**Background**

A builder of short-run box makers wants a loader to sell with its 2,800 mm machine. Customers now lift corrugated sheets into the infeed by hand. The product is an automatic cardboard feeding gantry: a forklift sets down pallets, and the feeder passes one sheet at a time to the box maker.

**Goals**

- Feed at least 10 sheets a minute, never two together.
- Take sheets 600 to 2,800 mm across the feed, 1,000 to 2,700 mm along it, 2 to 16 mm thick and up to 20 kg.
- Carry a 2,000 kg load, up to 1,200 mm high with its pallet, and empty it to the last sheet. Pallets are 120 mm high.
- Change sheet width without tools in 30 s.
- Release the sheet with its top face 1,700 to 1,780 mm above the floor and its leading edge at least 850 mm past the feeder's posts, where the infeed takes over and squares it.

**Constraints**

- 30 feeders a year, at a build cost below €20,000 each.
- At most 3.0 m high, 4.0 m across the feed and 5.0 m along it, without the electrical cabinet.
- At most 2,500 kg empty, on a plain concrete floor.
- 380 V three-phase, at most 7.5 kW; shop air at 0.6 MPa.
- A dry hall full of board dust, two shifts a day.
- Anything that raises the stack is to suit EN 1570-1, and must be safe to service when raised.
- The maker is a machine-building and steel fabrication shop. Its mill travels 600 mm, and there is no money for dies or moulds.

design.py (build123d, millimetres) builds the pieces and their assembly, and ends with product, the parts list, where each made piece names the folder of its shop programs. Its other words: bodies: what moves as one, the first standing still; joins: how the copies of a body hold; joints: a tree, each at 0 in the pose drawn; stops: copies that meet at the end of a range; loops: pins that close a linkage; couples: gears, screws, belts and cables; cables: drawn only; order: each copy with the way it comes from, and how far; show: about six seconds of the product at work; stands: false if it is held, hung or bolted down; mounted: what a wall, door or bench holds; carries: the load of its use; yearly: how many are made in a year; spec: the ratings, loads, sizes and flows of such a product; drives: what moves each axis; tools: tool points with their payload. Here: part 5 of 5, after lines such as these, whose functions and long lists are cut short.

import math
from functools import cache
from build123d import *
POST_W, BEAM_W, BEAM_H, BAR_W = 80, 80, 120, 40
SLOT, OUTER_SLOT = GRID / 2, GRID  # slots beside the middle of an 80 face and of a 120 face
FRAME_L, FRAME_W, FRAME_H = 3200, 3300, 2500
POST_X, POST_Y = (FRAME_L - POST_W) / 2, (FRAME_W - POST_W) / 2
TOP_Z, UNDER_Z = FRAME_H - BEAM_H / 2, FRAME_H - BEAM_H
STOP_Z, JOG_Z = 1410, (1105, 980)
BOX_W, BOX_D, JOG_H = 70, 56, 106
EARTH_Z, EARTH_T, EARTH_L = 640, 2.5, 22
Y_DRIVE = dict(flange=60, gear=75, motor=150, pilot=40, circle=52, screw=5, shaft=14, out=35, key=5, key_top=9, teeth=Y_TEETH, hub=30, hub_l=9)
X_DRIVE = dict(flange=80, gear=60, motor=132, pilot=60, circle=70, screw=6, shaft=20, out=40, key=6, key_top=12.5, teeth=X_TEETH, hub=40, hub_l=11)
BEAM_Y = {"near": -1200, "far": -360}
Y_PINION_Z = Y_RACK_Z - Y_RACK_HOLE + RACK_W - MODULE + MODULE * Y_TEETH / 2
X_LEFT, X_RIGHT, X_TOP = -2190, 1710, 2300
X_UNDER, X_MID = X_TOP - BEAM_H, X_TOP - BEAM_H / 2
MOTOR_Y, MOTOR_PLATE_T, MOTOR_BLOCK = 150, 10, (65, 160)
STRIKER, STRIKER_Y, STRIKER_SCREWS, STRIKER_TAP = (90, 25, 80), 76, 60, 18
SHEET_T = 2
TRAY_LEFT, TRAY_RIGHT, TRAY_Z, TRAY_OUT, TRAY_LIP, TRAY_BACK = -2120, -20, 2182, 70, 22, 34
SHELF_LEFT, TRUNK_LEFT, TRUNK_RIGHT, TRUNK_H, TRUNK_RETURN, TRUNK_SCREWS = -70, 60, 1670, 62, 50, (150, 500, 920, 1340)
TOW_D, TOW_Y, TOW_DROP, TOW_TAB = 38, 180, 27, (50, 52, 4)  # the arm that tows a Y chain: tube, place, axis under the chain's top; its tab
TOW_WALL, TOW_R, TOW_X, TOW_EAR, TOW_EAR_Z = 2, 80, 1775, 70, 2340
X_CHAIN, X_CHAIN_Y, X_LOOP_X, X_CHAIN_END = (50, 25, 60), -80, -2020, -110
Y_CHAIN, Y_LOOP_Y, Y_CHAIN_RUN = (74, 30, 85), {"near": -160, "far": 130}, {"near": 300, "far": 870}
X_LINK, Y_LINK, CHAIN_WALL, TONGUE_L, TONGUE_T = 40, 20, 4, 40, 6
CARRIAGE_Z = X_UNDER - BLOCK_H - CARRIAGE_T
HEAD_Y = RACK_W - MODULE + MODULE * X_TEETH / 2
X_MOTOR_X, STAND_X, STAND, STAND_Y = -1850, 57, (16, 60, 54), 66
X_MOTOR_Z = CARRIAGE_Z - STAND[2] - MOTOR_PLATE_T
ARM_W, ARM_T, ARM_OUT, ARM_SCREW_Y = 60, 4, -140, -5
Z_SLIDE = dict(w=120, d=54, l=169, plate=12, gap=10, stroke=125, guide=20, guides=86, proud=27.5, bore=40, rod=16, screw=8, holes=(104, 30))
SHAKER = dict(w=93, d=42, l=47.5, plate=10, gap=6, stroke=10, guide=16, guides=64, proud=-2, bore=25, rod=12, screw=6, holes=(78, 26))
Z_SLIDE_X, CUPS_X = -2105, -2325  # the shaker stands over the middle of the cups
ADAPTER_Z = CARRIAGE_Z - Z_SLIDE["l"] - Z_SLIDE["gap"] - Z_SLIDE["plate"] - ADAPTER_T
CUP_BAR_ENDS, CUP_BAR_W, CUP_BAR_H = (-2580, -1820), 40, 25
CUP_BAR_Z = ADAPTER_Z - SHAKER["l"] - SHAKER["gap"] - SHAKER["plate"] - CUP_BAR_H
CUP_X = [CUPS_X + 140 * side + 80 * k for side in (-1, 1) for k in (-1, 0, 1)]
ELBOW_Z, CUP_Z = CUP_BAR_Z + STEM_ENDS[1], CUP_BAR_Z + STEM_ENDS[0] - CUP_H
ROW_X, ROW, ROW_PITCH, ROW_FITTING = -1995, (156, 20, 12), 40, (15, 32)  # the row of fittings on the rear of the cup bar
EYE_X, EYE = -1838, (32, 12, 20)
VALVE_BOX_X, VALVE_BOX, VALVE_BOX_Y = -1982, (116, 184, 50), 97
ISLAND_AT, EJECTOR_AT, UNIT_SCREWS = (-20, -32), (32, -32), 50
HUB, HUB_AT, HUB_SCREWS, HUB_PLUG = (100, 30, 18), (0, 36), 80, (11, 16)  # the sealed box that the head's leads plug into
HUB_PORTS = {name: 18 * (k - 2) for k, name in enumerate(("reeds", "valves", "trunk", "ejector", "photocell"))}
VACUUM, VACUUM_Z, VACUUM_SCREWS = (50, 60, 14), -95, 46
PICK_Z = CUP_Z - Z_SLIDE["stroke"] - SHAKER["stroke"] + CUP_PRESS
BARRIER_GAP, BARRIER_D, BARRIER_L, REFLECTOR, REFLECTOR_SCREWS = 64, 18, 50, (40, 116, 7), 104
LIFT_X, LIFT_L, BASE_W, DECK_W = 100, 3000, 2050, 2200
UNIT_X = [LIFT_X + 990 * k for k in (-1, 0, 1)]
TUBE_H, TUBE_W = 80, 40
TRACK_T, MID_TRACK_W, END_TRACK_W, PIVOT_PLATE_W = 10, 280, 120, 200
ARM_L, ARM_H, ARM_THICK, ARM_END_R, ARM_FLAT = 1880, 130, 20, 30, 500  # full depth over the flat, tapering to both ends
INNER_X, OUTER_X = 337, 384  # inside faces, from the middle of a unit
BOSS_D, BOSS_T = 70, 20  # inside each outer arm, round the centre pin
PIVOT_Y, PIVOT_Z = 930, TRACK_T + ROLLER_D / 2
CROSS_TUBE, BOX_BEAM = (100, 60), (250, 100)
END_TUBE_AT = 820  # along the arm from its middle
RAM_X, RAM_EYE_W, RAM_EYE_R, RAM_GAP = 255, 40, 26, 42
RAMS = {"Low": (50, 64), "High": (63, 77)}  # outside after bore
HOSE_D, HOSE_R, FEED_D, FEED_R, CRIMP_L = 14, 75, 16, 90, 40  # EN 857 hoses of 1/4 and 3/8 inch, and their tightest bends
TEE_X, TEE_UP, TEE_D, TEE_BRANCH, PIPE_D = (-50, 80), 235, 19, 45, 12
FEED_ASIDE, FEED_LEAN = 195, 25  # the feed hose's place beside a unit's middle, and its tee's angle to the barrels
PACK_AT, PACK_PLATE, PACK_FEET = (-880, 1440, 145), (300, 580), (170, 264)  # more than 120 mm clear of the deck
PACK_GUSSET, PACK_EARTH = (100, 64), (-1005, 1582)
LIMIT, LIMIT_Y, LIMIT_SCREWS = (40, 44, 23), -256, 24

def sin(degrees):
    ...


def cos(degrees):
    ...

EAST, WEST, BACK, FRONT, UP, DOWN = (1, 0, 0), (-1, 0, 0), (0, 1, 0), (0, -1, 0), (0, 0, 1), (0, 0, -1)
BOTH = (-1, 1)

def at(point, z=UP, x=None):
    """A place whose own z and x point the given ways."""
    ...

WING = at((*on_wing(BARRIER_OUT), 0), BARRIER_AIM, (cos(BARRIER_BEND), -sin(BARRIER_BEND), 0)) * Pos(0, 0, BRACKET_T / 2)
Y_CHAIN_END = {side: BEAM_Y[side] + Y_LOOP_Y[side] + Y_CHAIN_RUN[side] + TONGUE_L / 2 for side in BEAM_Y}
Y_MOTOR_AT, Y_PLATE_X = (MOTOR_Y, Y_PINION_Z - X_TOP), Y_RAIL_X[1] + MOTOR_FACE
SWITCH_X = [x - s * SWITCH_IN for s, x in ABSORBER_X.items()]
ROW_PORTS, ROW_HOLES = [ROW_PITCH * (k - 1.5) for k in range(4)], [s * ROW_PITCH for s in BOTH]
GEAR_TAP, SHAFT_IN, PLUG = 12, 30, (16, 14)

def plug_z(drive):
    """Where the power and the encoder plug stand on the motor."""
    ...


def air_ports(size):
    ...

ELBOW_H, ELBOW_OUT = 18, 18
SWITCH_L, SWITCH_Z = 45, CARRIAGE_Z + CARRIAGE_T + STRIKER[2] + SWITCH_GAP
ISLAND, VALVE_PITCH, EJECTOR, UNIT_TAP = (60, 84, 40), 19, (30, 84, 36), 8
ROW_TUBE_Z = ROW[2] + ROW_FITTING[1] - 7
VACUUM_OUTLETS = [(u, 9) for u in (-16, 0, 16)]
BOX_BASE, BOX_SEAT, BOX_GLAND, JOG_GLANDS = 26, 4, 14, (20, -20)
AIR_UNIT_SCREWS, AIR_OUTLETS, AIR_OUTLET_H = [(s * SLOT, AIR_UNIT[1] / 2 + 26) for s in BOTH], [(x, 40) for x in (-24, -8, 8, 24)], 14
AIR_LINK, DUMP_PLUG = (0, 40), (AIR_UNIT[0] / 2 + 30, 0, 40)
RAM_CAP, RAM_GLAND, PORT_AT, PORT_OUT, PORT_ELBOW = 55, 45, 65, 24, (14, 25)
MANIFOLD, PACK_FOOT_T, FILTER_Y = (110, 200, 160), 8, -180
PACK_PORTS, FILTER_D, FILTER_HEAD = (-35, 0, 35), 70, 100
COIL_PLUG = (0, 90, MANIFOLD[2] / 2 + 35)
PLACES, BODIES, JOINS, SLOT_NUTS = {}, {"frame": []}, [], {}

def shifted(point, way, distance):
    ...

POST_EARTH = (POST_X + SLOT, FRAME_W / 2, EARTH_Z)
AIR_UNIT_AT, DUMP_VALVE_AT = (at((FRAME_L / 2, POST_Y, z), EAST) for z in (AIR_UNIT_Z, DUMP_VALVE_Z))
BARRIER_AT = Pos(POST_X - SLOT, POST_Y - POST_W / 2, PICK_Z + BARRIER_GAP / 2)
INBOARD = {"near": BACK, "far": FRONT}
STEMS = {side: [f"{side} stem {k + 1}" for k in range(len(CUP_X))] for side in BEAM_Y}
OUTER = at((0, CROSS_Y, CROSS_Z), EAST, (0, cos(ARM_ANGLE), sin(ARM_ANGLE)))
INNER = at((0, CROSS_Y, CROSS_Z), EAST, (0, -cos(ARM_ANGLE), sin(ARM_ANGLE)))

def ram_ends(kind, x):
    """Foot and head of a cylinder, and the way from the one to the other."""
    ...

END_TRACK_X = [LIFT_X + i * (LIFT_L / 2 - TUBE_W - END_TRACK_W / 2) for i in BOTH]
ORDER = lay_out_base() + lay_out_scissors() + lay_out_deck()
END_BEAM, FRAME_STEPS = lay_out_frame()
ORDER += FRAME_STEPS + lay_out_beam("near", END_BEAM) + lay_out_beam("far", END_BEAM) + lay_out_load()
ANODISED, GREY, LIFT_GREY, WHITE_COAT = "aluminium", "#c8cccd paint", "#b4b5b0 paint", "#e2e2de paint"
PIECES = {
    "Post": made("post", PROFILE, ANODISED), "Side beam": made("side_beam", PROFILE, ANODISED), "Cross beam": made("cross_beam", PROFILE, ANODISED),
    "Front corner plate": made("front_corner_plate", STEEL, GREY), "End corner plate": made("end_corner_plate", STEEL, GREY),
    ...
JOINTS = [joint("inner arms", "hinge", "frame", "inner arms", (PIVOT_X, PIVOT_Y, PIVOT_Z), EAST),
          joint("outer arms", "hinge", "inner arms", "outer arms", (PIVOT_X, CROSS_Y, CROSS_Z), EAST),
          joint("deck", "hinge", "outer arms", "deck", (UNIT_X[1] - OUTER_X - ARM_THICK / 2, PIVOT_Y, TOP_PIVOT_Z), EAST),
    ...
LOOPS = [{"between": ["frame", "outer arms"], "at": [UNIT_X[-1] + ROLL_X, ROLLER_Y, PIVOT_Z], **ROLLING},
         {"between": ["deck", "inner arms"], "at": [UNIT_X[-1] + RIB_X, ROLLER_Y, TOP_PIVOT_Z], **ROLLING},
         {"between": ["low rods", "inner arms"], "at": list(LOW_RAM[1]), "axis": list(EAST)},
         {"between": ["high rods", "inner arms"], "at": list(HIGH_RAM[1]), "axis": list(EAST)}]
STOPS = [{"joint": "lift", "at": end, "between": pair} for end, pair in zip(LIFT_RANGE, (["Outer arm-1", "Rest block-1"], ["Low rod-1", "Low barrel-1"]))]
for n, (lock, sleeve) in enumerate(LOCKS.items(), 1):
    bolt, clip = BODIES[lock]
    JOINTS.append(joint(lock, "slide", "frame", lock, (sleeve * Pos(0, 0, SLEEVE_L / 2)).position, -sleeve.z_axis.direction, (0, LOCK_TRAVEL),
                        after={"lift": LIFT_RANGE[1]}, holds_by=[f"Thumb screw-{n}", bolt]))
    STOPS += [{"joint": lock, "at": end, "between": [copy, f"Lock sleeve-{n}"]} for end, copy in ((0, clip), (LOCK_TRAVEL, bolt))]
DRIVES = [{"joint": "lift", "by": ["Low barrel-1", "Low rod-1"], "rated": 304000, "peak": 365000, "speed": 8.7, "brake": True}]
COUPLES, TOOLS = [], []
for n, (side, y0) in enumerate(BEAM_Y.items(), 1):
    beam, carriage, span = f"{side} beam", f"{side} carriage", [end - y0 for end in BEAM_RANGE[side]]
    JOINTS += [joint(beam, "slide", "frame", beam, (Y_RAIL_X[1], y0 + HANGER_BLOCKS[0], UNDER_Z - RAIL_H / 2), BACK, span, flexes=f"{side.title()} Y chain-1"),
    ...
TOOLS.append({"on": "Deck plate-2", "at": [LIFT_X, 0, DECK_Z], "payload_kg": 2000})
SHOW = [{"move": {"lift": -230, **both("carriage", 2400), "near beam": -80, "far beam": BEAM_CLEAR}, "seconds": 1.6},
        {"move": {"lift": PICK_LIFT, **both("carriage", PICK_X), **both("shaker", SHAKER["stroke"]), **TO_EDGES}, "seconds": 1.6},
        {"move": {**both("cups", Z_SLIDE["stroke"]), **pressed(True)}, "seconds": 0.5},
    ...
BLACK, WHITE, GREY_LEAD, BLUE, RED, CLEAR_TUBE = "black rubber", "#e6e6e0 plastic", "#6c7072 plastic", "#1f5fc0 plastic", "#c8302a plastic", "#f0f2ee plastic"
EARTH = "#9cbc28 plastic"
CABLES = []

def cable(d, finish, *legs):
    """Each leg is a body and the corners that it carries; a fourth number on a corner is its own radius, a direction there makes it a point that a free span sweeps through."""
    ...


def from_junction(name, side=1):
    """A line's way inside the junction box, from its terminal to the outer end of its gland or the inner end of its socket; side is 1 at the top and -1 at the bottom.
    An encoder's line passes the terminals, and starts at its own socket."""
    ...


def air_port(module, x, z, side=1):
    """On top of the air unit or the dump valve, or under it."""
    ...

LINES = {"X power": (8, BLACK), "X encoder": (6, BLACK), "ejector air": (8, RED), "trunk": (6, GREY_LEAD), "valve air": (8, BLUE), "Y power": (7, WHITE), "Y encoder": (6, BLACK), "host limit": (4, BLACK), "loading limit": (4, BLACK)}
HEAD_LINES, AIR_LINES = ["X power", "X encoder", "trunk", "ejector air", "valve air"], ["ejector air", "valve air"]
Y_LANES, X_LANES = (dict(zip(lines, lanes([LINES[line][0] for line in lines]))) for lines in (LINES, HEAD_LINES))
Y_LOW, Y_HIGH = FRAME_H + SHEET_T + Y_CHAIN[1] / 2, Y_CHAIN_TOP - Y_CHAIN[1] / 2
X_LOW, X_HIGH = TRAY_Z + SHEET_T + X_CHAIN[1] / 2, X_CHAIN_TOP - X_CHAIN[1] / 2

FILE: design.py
INSIDE_X, TOW_SIDES = POST_X - BEAM_W / 2 - 6, (X_RIGHT - 15, TOW_X + TOW_D / 2 + 5)


def to_beam(side, line):
    """Up the post, along the cross beam, through the Y chain and down behind the tow arm; the near beam's lines pass the far chain on the cross beam's face."""
    n, u, y0 = list(BEAM_Y).index(side), Y_LANES[line], BEAM_Y[side]
    x, back, over = POST_X + u, FRAME_W / 2 + 28 - 10 * n, Y_LOW + 22 - 10 * n
    *inside, start = [air_port(DUMP_VALVE_AT, *AIR_OUTLETS[2 * (1 - n) + AIR_LINES.index(line)])] if line in AIR_LINES else from_junction(f"{side} {line}")
    post = [*inside, start, shifted(start, UP, 60), *[(start[0], back, 1700)] * (line in AIR_LINES), (x, back, 1850), (x, back, over), (x, POST_Y - 100, over)]
    bypass = [(x - 80, 1300, over), (INSIDE_X, 1050, TOP_Z + u), (INSIDE_X, -350, TOP_Z + u), (x - 80, -600, over), (x, -880, over)]
    loop_y = y0 + Y_LOOP_Y[side] - Y_CHAIN[2]
    chain = [(x, Y_CHAIN_END[side] + 50, Y_LOW), (x, loop_y, Y_LOW, Y_CHAIN[2]), (x, loop_y, Y_HIGH, Y_CHAIN[2])]
    turn_y, drop_x = y0 + TOW_Y + 80 - u, TOW_SIDES[line in HEAD_LINES]
    tow = [(x, y0 + TOW_Y - TONGUE_L / 2, Y_HIGH), (x, turn_y, Y_HIGH), (drop_x, turn_y, Y_HIGH), (drop_x, turn_y, TOW_EAR_Z + 60 + 1.2 * X_LANES.get(line, 0))]
    return [("frame", *post, *bypass * (n == 0), *chain), (f"{side} beam", *tow)]


def wire_beam(side):
    y0, beam, carriage = BEAM_Y[side], f"{side} beam", f"{side} carriage"
    spot = lambda points: [(p[0], y0 + p[1], *p[2:]) for p in points]
    motor_top, motor_face = Y_PINION_Z + Y_DRIVE["flange"] / 2 + PLUG[1], HEAD_Y - X_DRIVE["flange"] / 2 - PLUG[1]
    y_plugs = dict(zip(("Y power", "Y encoder"), [Y_PLATE_X + MOTOR_PLATE_T - z for z in plug_z(Y_DRIVE)]))
    ends = {**dict(zip(("X power", "X encoder"), [(X_MOTOR_X, motor_face, X_MOTOR_Z + z) for z in plug_z(X_DRIVE)])),
            "trunk": hub_plug("trunk"), "ejector air": on_ejector(-26), "valve air": on_island(1, -26)}
    for line, (d, finish) in LINES.items():
        legs, u, back = to_beam(side, line), Y_LANES[line], BEAM_W / 2 + d / 2 + 1
        around, over = STRIKER_Y + 15 + u, X_TOP - 8
        behind = [(TOW_SIDES[0], around, over), (SWITCH_X[1] - 60, around, over)]
        on_switch = lambda x: [(x, STRIKER_Y, over), (x, STRIKER_Y, SWITCH_Z + SWITCH_L)]
        if line == "loading limit":
            legs.append((beam, *spot([(TOW_SIDES[0], STRIKER_Y, over), *on_switch(SWITCH_X[1])])))
        elif line == "host limit":
            slot = X_MID + OUTER_SLOT
            legs.append((beam, *spot([*behind, (1280, back, slot), (SWITCH_X[0] + 120, back, slot), (SWITCH_X[0] + 50, STRIKER_Y, over), *on_switch(SWITCH_X[0])])))
        elif line in y_plugs:
            x, lane = y_plugs[line], -SLOT + Y_LANES["Y power"] + 3.5 - u
            legs.append((beam, *spot([*behind, (1350, around - 30, X_TOP + 55), (1280, lane, X_TOP + 55), (1180, lane, X_TOP + 12), (x, lane, X_TOP + 12), (x, MOTOR_Y - 70, motor_top - 70),
                                      (x, MOTOR_Y - 70, motor_top + 35), (x, MOTOR_Y, motor_top + 35), (x, MOTOR_Y, motor_top)])))
        else:
            v, z, end = X_LANES[line], X_TOP - TRUNK_H / 2 + 1.2 * X_LANES[line], ends[line]
            y, loop_x, drop_x = X_CHAIN_Y + v, X_LOOP_X - X_CHAIN[2], X_MOTOR_X + 75 + v
            # The head's lines slant down to the trunk from the beam's middle, clear of those behind the other beam's tow arm
            legs += [(beam, *spot([(TOW_SIDES[1], 0, TOW_EAR_Z + 60 + 1.2 * v), (TRUNK_RIGHT + 22, X_CHAIN_Y, z), (TRUNK_LEFT - 10, X_CHAIN_Y, z), (TRAY_RIGHT - 20, y, X_LOW),
                                   (loop_x, y, X_LOW, X_CHAIN[2]), (loop_x, y, X_HIGH, X_CHAIN[2])])),
                     (carriage, *spot([(X_MOTOR_X - TONGUE_L / 2, y, X_HIGH), (drop_x, y, X_HIGH), (drop_x + 25, ARM_OUT + 5, X_HIGH), (drop_x + 25, ARM_OUT + 5, X_MOTOR_Z + 20),
                                       (end[0], -50, end[2]), end]))]
        cable(d, finish, *legs)


def in_valve_box(x, y, z):
    return VALVE_BOX_X + x, VALVE_BOX_Y - z, CARRIAGE_Z - VALVE_BOX[1] / 2 + y


def hub_plug(name):
    return in_valve_box(HUB_AT[0] + HUB_PORTS[name], HUB_AT[1], SHEET_T + HUB[2] + HUB_PLUG[1])


def on_island(valve, y):
    return in_valve_box(ISLAND_AT[0] + VALVE_PITCH * valve, ISLAND_AT[1] + y, SHEET_T + ISLAND[2])


def on_ejector(y):
    return in_valve_box(EJECTOR_AT[0], EJECTOR_AT[1] + y, SHEET_T + EJECTOR[2])


def coil(start, end, radius, turns):
    """Corners of a square helix, which the rounding makes a coil."""
    axis = Plane(start, z_dir=Vector(end) - Vector(start))
    rise = math.dist(start, end) / (4 * turns)
    return [(*axis.from_local_coords((radius * cos(90 * k) / sin(45), radius * sin(90 * k) / sin(45), k * rise)), 2 * radius) for k in range(4 * turns + 1)]


def wire_head(side):
    y0, carriage, lifter, cups = BEAM_Y[side], f"{side} carriage", f"{side} lifter", f"{side} cup bar"
    leg = lambda body, *points: (body, *[(p[0], y0 + p[1], *p[2:]) for p in points])
    ahead = lambda p, y: (p[0], y, p[2])
    arch = lambda d, finish, a, b, y, body=carriage: cable(d, finish, leg(carriage, a, ahead(a, y)), leg(body, ahead(b, y), b))
    port = lambda size, x, z, facing=1: [(x + facing * p[0], HEAD_Y + facing * p[1], z + p[2]) for p in air_ports(size)]
    arch(4, BLACK, hub_plug("valves"), on_island(0, 24), 35)
    arch(4, BLACK, hub_plug("ejector"), on_ejector(30), 35)
    arch(4, BLACK, hub_plug("photocell"), on_island(1, 24), 29)
    arch(4, BLUE, on_island(1, -6), on_ejector(16), 35)
    pilot, check = on_island(-1, 14), shifted(port(Z_SLIDE, Z_SLIDE_X, CARRIAGE_Z)[1], (1, 1, 0), 6)  # the check valve is the lower port's fitting
    cable(4, BLUE, leg(carriage, pilot, ahead(pilot, check[1]), shifted(check, EAST, 30), check))
    plug, reeds = hub_plug("reeds"), (Z_SLIDE_X + Z_SLIDE["bore"] / 4, HEAD_Y - Z_SLIDE["d"] / 2 + 3, CARRIAGE_Z - 90)
    cable(3, BLACK, leg(carriage, plug, ahead(plug, 36), (plug[0] - 25, 36, reeds[2] + 15), (reeds[0] + 45, 10, reeds[2]), ahead(reeds, 10), reeds))
    for k, finish in enumerate((BLUE, RED)):
        arch(6, finish, on_island(-1, -6 - 20 * k), port(Z_SLIDE, Z_SLIDE_X, CARRIAGE_Z)[k], -15)
        start, end = on_island(0, -6 - 20 * k), port(SHAKER, CUPS_X, ADAPTER_Z, -1)[k]
        out, under = 25 + 8 * k, ADAPTER_Z - 10 + 8 * k
        cable(4, finish, leg(carriage, start, ahead(start, out), (start[0], out, under), (start[0], 170, under, 60)), leg(lifter, (end[0], 170, end[2], 60), end))
    plug, eye = hub_plug("photocell"), (EYE_X - EYE[0] / 2, HEAD_Y + INBOARD[side][1] * (CUP_BAR_W + EYE[1]) / 2, CUP_BAR_Z + CUP_BAR_H / 2)
    gap_x = eye[0] - 53
    cable(3, BLACK, leg(carriage, plug, ahead(plug, 36), (gap_x, 36, X_MOTOR_Z - 30), (gap_x, -70, X_MOTOR_Z - 80)),
          leg(cups, (gap_x, -70, eye[2] + 40), (gap_x, eye[1], eye[2] + 40), (gap_x, *eye[1:]), eye))

    x, z = Z_SLIDE_X - Z_SLIDE["w"] / 2, CARRIAGE_Z + VACUUM_Z
    arch(8, CLEAR_TUBE, on_ejector(2), (x - VACUUM[2] / 2, HEAD_Y - VACUUM[0] / 2, z), -45)
    on_row = [(ROW_X + u, HEAD_Y - ELBOW_OUT, CUP_BAR_Z + CUP_BAR_H + ROW_TUBE_Z) for u in ROW_PORTS]
    arch(8, CLEAR_TUBE, on_ejector(-12), on_row[-1], -70, cups)
    for k, (cup_x, stem) in enumerate(zip(CUP_X, STEMS[side])):
        end = (cup_x, HEAD_Y - ELBOW_OUT, ELBOW_Z + ELBOW_H)
        if cup_x < CUPS_X:
            (u, v), lane = VACUUM_OUTLETS[k], HEAD_Y - 64 * k
            start = (x - VACUUM[2] - 8, HEAD_Y - u, z + v)
            first, last = shifted(start, WEST, 24), shifted(end, FRONT, 40)
            turns = coil((first[0] - 45, lane, first[2] - 30), (cup_x + 45, lane, last[2] + 62), 26, 9 - 3 * k)
            half = len(turns) // 2
            cable(6, CLEAR_TUBE, leg(carriage, start, first, *turns[:half]), leg(cups, *turns[half:]), leg(stem, ahead(last, min(lane, last[1])), end))
        else:
            nest = len(CUP_X) - 1 - k
            cable(6, CLEAR_TUBE, leg(cups, on_row[nest], ahead(on_row[nest], 12 - 10 * nest)), leg(stem, ahead(end, 12 - 10 * nest), end))


def wire_guards():
    """The air link and the lead of the dump valve; the barriers' leads go round the inside of the post."""
    cable(10, BLUE, ("frame", air_port(AIR_UNIT_AT, *AIR_LINK), air_port(DUMP_VALVE_AT, *AIR_LINK, -1)))
    box, plug = from_junction("dump valve"), tuple((DUMP_VALVE_AT * Pos(DUMP_PLUG)).position)
    cable(6, BLACK, ("frame", *box, shifted(box[-1], UP, 60), (plug[0], box[-1][1], plug[2]), plug))
    for k, (name, s) in enumerate(zip(("pick barrier", "top barrier"), BOTH)):
        box, z, inside = from_junction(name), PICK_Z - 70 - 8 * k, POST_Y - POST_W / 2 - 6
        end, bend = (tuple((BARRIER_AT * WING * Pos(0, s * BARRIER_GAP / 2, -BARRIER_L / 2 - u)).position) for u in (0, 16 + 8 * k))
        cable(4, BLACK, ("frame", *box, (*box[-1][:2], z), (INSIDE_X, FRAME_W / 2, z), (INSIDE_X, inside, z), (POST_X, inside, z), (*bend[:2], z), bend, end))


def wire_frame():
    for name, d in (("pump", 10), ("servo power", 12), ("signals", 12), ("stop circuit", 8)):  # the cores from each socket to its terminals, as one bundle
        cable(d, GREY_LEAD, ("frame", *from_junction(name, -1)))
    side_gland = lambda z, v: (-POST_X - BOX_W / 2 - BOX_GLAND, -FRAME_W / 2 - BOX_BASE / 2, z + v)
    for k, (name, d) in enumerate((("loading stop", 6), ("host stop", 6), ("jog", 5))):
        box, x, z = from_junction(name), POST_X - 62 + 8 * k, UNDER_Z + 8 + 7 * k
        across = [*box, shifted(box[-1], UP, 60), (x, FRAME_W / 2 + 20, 1850), (x, FRAME_W / 2 + 20, FRAME_H + 12), (x - 30, POST_Y - 70, FRAME_H + 12), (x - 30, 1450, z), (INSIDE_X, 1300, z)]
        if k == 0:
            end = (POST_X, -FRAME_W / 2 - BOX_BASE / 2, STOP_Z - BOX_W / 2 - BOX_GLAND)
            way = [(INSIDE_X, 50 - POST_Y, z), (INSIDE_X, 50 - POST_Y, z - 80), (INSIDE_X, SLOT - POST_Y, z - 200), (INSIDE_X, SLOT - POST_Y, end[2] - 45)]
        else:
            end = (-POST_X, -FRAME_W / 2 - BOX_BASE / 2, STOP_Z - BOX_W / 2 - BOX_GLAND) if k == 1 else side_gland(JOG_Z[0], JOG_GLANDS[0])
            top, back, left = 10 + 7 * k - POST_Y, BEAM_W / 2 + 4 - POST_Y, -FRAME_L / 2 - 5
            way = [(INSIDE_X, -1350, z), (INSIDE_X - 10, -1480, FRAME_H + 8), (INSIDE_X - 80, top, FRAME_H + 5), (160 - POST_X, top, FRAME_H + 5), (70 + 7 * k - POST_X, back + 8, FRAME_H + 5),
                   (70 + 7 * k - POST_X, back + 8, UNDER_Z - 40), (7 * k - POST_X, back, UNDER_Z - 130), (7 * k - POST_X, back, 1850), (left - 10, back + 6, 1750), (left, 7 * k - POST_Y, 1650)]
            way += [(left, way[-1][1], end[2] - 45)] if k == 1 else [(left, way[-1][1], end[2] + 120), (end[0] - 25, end[1], end[2] + 50), shifted(end, WEST, 25)]
        cable(d, BLACK, ("frame", *across, *way, *[(way[-1][0] - 10, end[1], end[2] - 45), shifted(end, DOWN, 45)] * (k < 2), end))
    upper, lower = side_gland(JOG_Z[0], JOG_GLANDS[1]), side_gland(JOG_Z[1], JOG_GLANDS[0])
    cable(5, BLACK, ("frame", upper, shifted(upper, WEST, 25), shifted(lower, WEST, 25), lower))

    x, y, z = PACK_AT
    motor, valve, limit = (x + MANIFOLD[0] / 2 + 90, y + 140, z), (x, y + COIL_PLUG[1], z + COIL_PLUG[2]), (END_TRACK_X[0], LIMIT_Y + LIMIT[1] / 2, TRACK_T + LIMIT[2] / 2)
    rear, earth = [y + 215 + 15 * k for k in range(4)], (PACK_EARTH[0], PACK_EARTH[1] + EARTH_L, TRACK_T + 3.5)
    ways = [[(earth[0], rear[0], 7), shifted(earth, BACK, 15), earth],
            [(valve[0], rear[1], 7), (valve[0], rear[1] - 70, valve[2]), valve], [(motor[0], rear[2], 7), (motor[0], rear[2] - 40, motor[2]), motor],
            [(limit[0] - 125, rear[3], 7), (limit[0] - 125, 0, 7), (limit[0] - 125, -70, TUBE_H + 20), (limit[0] - 20, -110, TUBE_H + 20), (limit[0], -170, limit[2]), limit]]
    for (name, d, finish), behind, way in zip((("lift earth", 5, EARTH), ("lowering valve", 6, BLACK), ("pump motor", 11, BLACK), ("limit switch", 5, BLACK)), rear, ways):
        box = from_junction(name, -1)
        x, y, _ = box[-1]
        cable(d, finish, ("frame", *box, (x, y, 500), (x, behind + 120, 200), (POST_X - 260, behind + 120, 7), (POST_X - 550, behind, 7), *way))
    box, earth = from_junction("frame earth", -1), (POST_EARTH[0], POST_EARTH[1] + 3.5, EARTH_Z - EARTH_L)
    cable(5, EARTH, ("frame", *box, (*box[-1][:2], earth[2] - 50), shifted(earth, DOWN, 50), earth))


def barrel_frame(kind, x):
    """Between the two cylinders of a unit: x along the product's X, z along the barrels."""
    foot, _, along = ram_ends(kind, x)
    return at(foot, along, EAST)


def pipe_unit(k):
    """The feed rises under the inner arms, folds over a tie on the box beam and drops to the low cylinders.
    A second hose loops from there over the end tube to a steel pipe, which runs up the inside of an outer arm to the hose of the high cylinders."""
    x, s = UNIT_X[k], 1 if k < 2 else -1
    low, high = barrel_frame("Low", x), barrel_frame("High", x)
    on = lambda frame, body, *points: (body, *[(*(frame * Pos(s * p[0], *p[1:3])).position, *(p[3:] or [HOSE_R])) for p in points])
    on_low, on_high = (lambda *points: on(low, "low barrels", *points)), (lambda *points: on(high, "high barrels", *points))
    on_arms = lambda arms, body, *points: (body, *[(*(arms * Pos(u, v, x + s * w)).position, *(more or [HOSE_R])) for u, v, w, *more in points])
    fitting = lambda leg: cable(TEE_D, "zinc steel", leg)
    elbow, port = RAM_X - RAMS["Low"][1] / 2 - PORT_ELBOW[0], RAM_X - RAMS["High"][1] / 2 - PORT_OUT
    crimp, (feed_x, loop_x) = PORT_AT + PORT_ELBOW[1], TEE_X
    cable(HOSE_D, BLACK, on_low((-elbow, 0, crimp), (-elbow, 0, TEE_UP), (elbow, 0, TEE_UP), (elbow, 0, crimp)))
    cable(HOSE_D, BLACK, on_high((-port, 0, PORT_AT), (port, 0, PORT_AT)))
    for t in BOTH:
        fitting(on_low((t * elbow, 0, crimp), (t * elbow, 0, crimp + CRIMP_L)))
        fitting(on_high((t * port, 0, PORT_AT), (t * (port - CRIMP_L), 0, PORT_AT)))
    for barrels, u, z, lean in ((on_low, feed_x, TEE_UP, FEED_LEAN), (on_low, loop_x, TEE_UP, 180), (on_high, feed_x, PORT_AT, 0)):
        fitting(barrels((u - TEE_BRANCH, 0, z), (u + TEE_BRANCH, 0, z)))
        fitting(barrels((u, 0, z), (u, TEE_BRANCH * sin(lean), z + TEE_BRANCH * cos(lean))))

    outlet = (PACK_AT[0] + PACK_PORTS[k], PACK_AT[1] + FILTER_Y - FILTER_D / 2 - 15, PACK_AT[2])
    aside = FEED_ASIDE if k else outlet[0] - x  # the first unit stands in front of the pack
    lane, z, under = BASE_W / 2 - TUBE_W / 2 + 9 * (1 if k == 2 else -1), TUBE_H + FEED_D / 2 + 1, BOX_BEAM[1] / 2 + FEED_D / 2 + 1
    along_base = [(x + s * aside, lane, z, FEED_R), (outlet[0], lane, z, FEED_R)] if k else [(outlet[0], BASE_W / 2 + 30, z, FEED_R)]
    fitting(("frame", outlet, shifted(outlet, FRONT, CRIMP_L)))
    branch = (feed_x, TEE_BRANCH * sin(FEED_LEAN), TEE_UP + TEE_BRANCH * cos(FEED_LEAN), tuple((low * Rot(-FEED_LEAN, 0, 0)).z_axis.direction))
    cable(FEED_D, BLACK, on_low(branch, (feed_x - 40, 75, TEE_UP + 205, tuple(low.z_axis.direction))),
          on_arms(INNER, "inner arms", (BOX_BEAM[0] / 2 - 45, under + 11, 60, (s, 0, 0)), (-330, under - 2, FEED_ASIDE, tuple(-INNER.x_axis.direction))),
          ("frame", (x + s * aside, PIVOT_Y - 40, z, BACK), *along_base, (outlet[0], outlet[1] - 70, outlet[2], FEED_R), outlet))
    beside, over, past = OUTER_X - TEE_D / 2 - 1, CROSS_TUBE[1] / 2 + TEE_D / 2 + 1, (ARM_H - PIPE_D) / 2 - 4
    start, end, behind = -END_TUBE_AT - CRIMP_L / 2, 540, -RAMS["High"][1]
    cable(HOSE_D, BLACK, on_low((loop_x, 0, TEE_UP - TEE_BRANCH)), on_arms(OUTER, "outer arms", (-950, over + 10, loop_x, 150), (-950, over, beside), (start, over, beside)))
    cable(PIPE_D, LIFT_GREY, on_arms(OUTER, "outer arms", (start, over, beside), (start + 2 * CRIMP_L, over, beside), (-ARM_FLAT / 2, past, beside), (BOSS_D, past, beside), (end - 3 * CRIMP_L, -over, beside), (end, -over, beside)))
    cable(HOSE_D, BLACK, on_arms(OUTER, "outer arms", (end, -over, beside), (end + 90, -over, beside)), on_high((130, behind, 130), (130, 0, 295), (feed_x, 0, 295), (feed_x, 0, PORT_AT + TEE_BRANCH)))
    for u, v, way in ((start, over, 1), (end, -over, -1)):
        fitting(on_arms(OUTER, "outer arms", (u, v, beside), (u + way * CRIMP_L, v, beside)))


for side in BEAM_Y:
    wire_beam(side)
    wire_head(side)
wire_frame()
wire_guards()
for unit in range(len(UNIT_X)):
    pipe_unit(unit)

product = {
    "name": "Automatic cardboard feeding gantry with scissor lift", "yearly": 30,
    "pieces": PIECES, "bodies": BODIES, "joins": JOINS, "joints": JOINTS, "loops": LOOPS, "stops": STOPS, "couples": COUPLES,
    "drives": DRIVES, "tools": TOOLS, "cables": CABLES, "order": ORDER, "show": SHOW,
    "stands": False, "mounted": [f"{piece}-{n + 1}" for piece in ("Foot plate", "Mid track", "Floor anchor") for n in range(len(PLACES[piece]))],
    "carries": [{"on": [f"Deck plate-{n}" for n in range(1, 4)], "newtons": 20000}],
    "spec": {"grams": 1850000, "volts": 380, "watts": 6500,
             # the vacuum's way from an elbow through the stem into its cup
             "flows": [{"of": "air", "bar": 0.6, "in": [CUP_X[0], BEAM_Y["near"] + HEAD_Y - ELBOW_OUT + 2, ELBOW_Z + ELBOW_H],
                        "out": [CUP_X[0], BEAM_Y["near"] + HEAD_Y, CUP_Z + 10], "bore": 3.5}]},
}
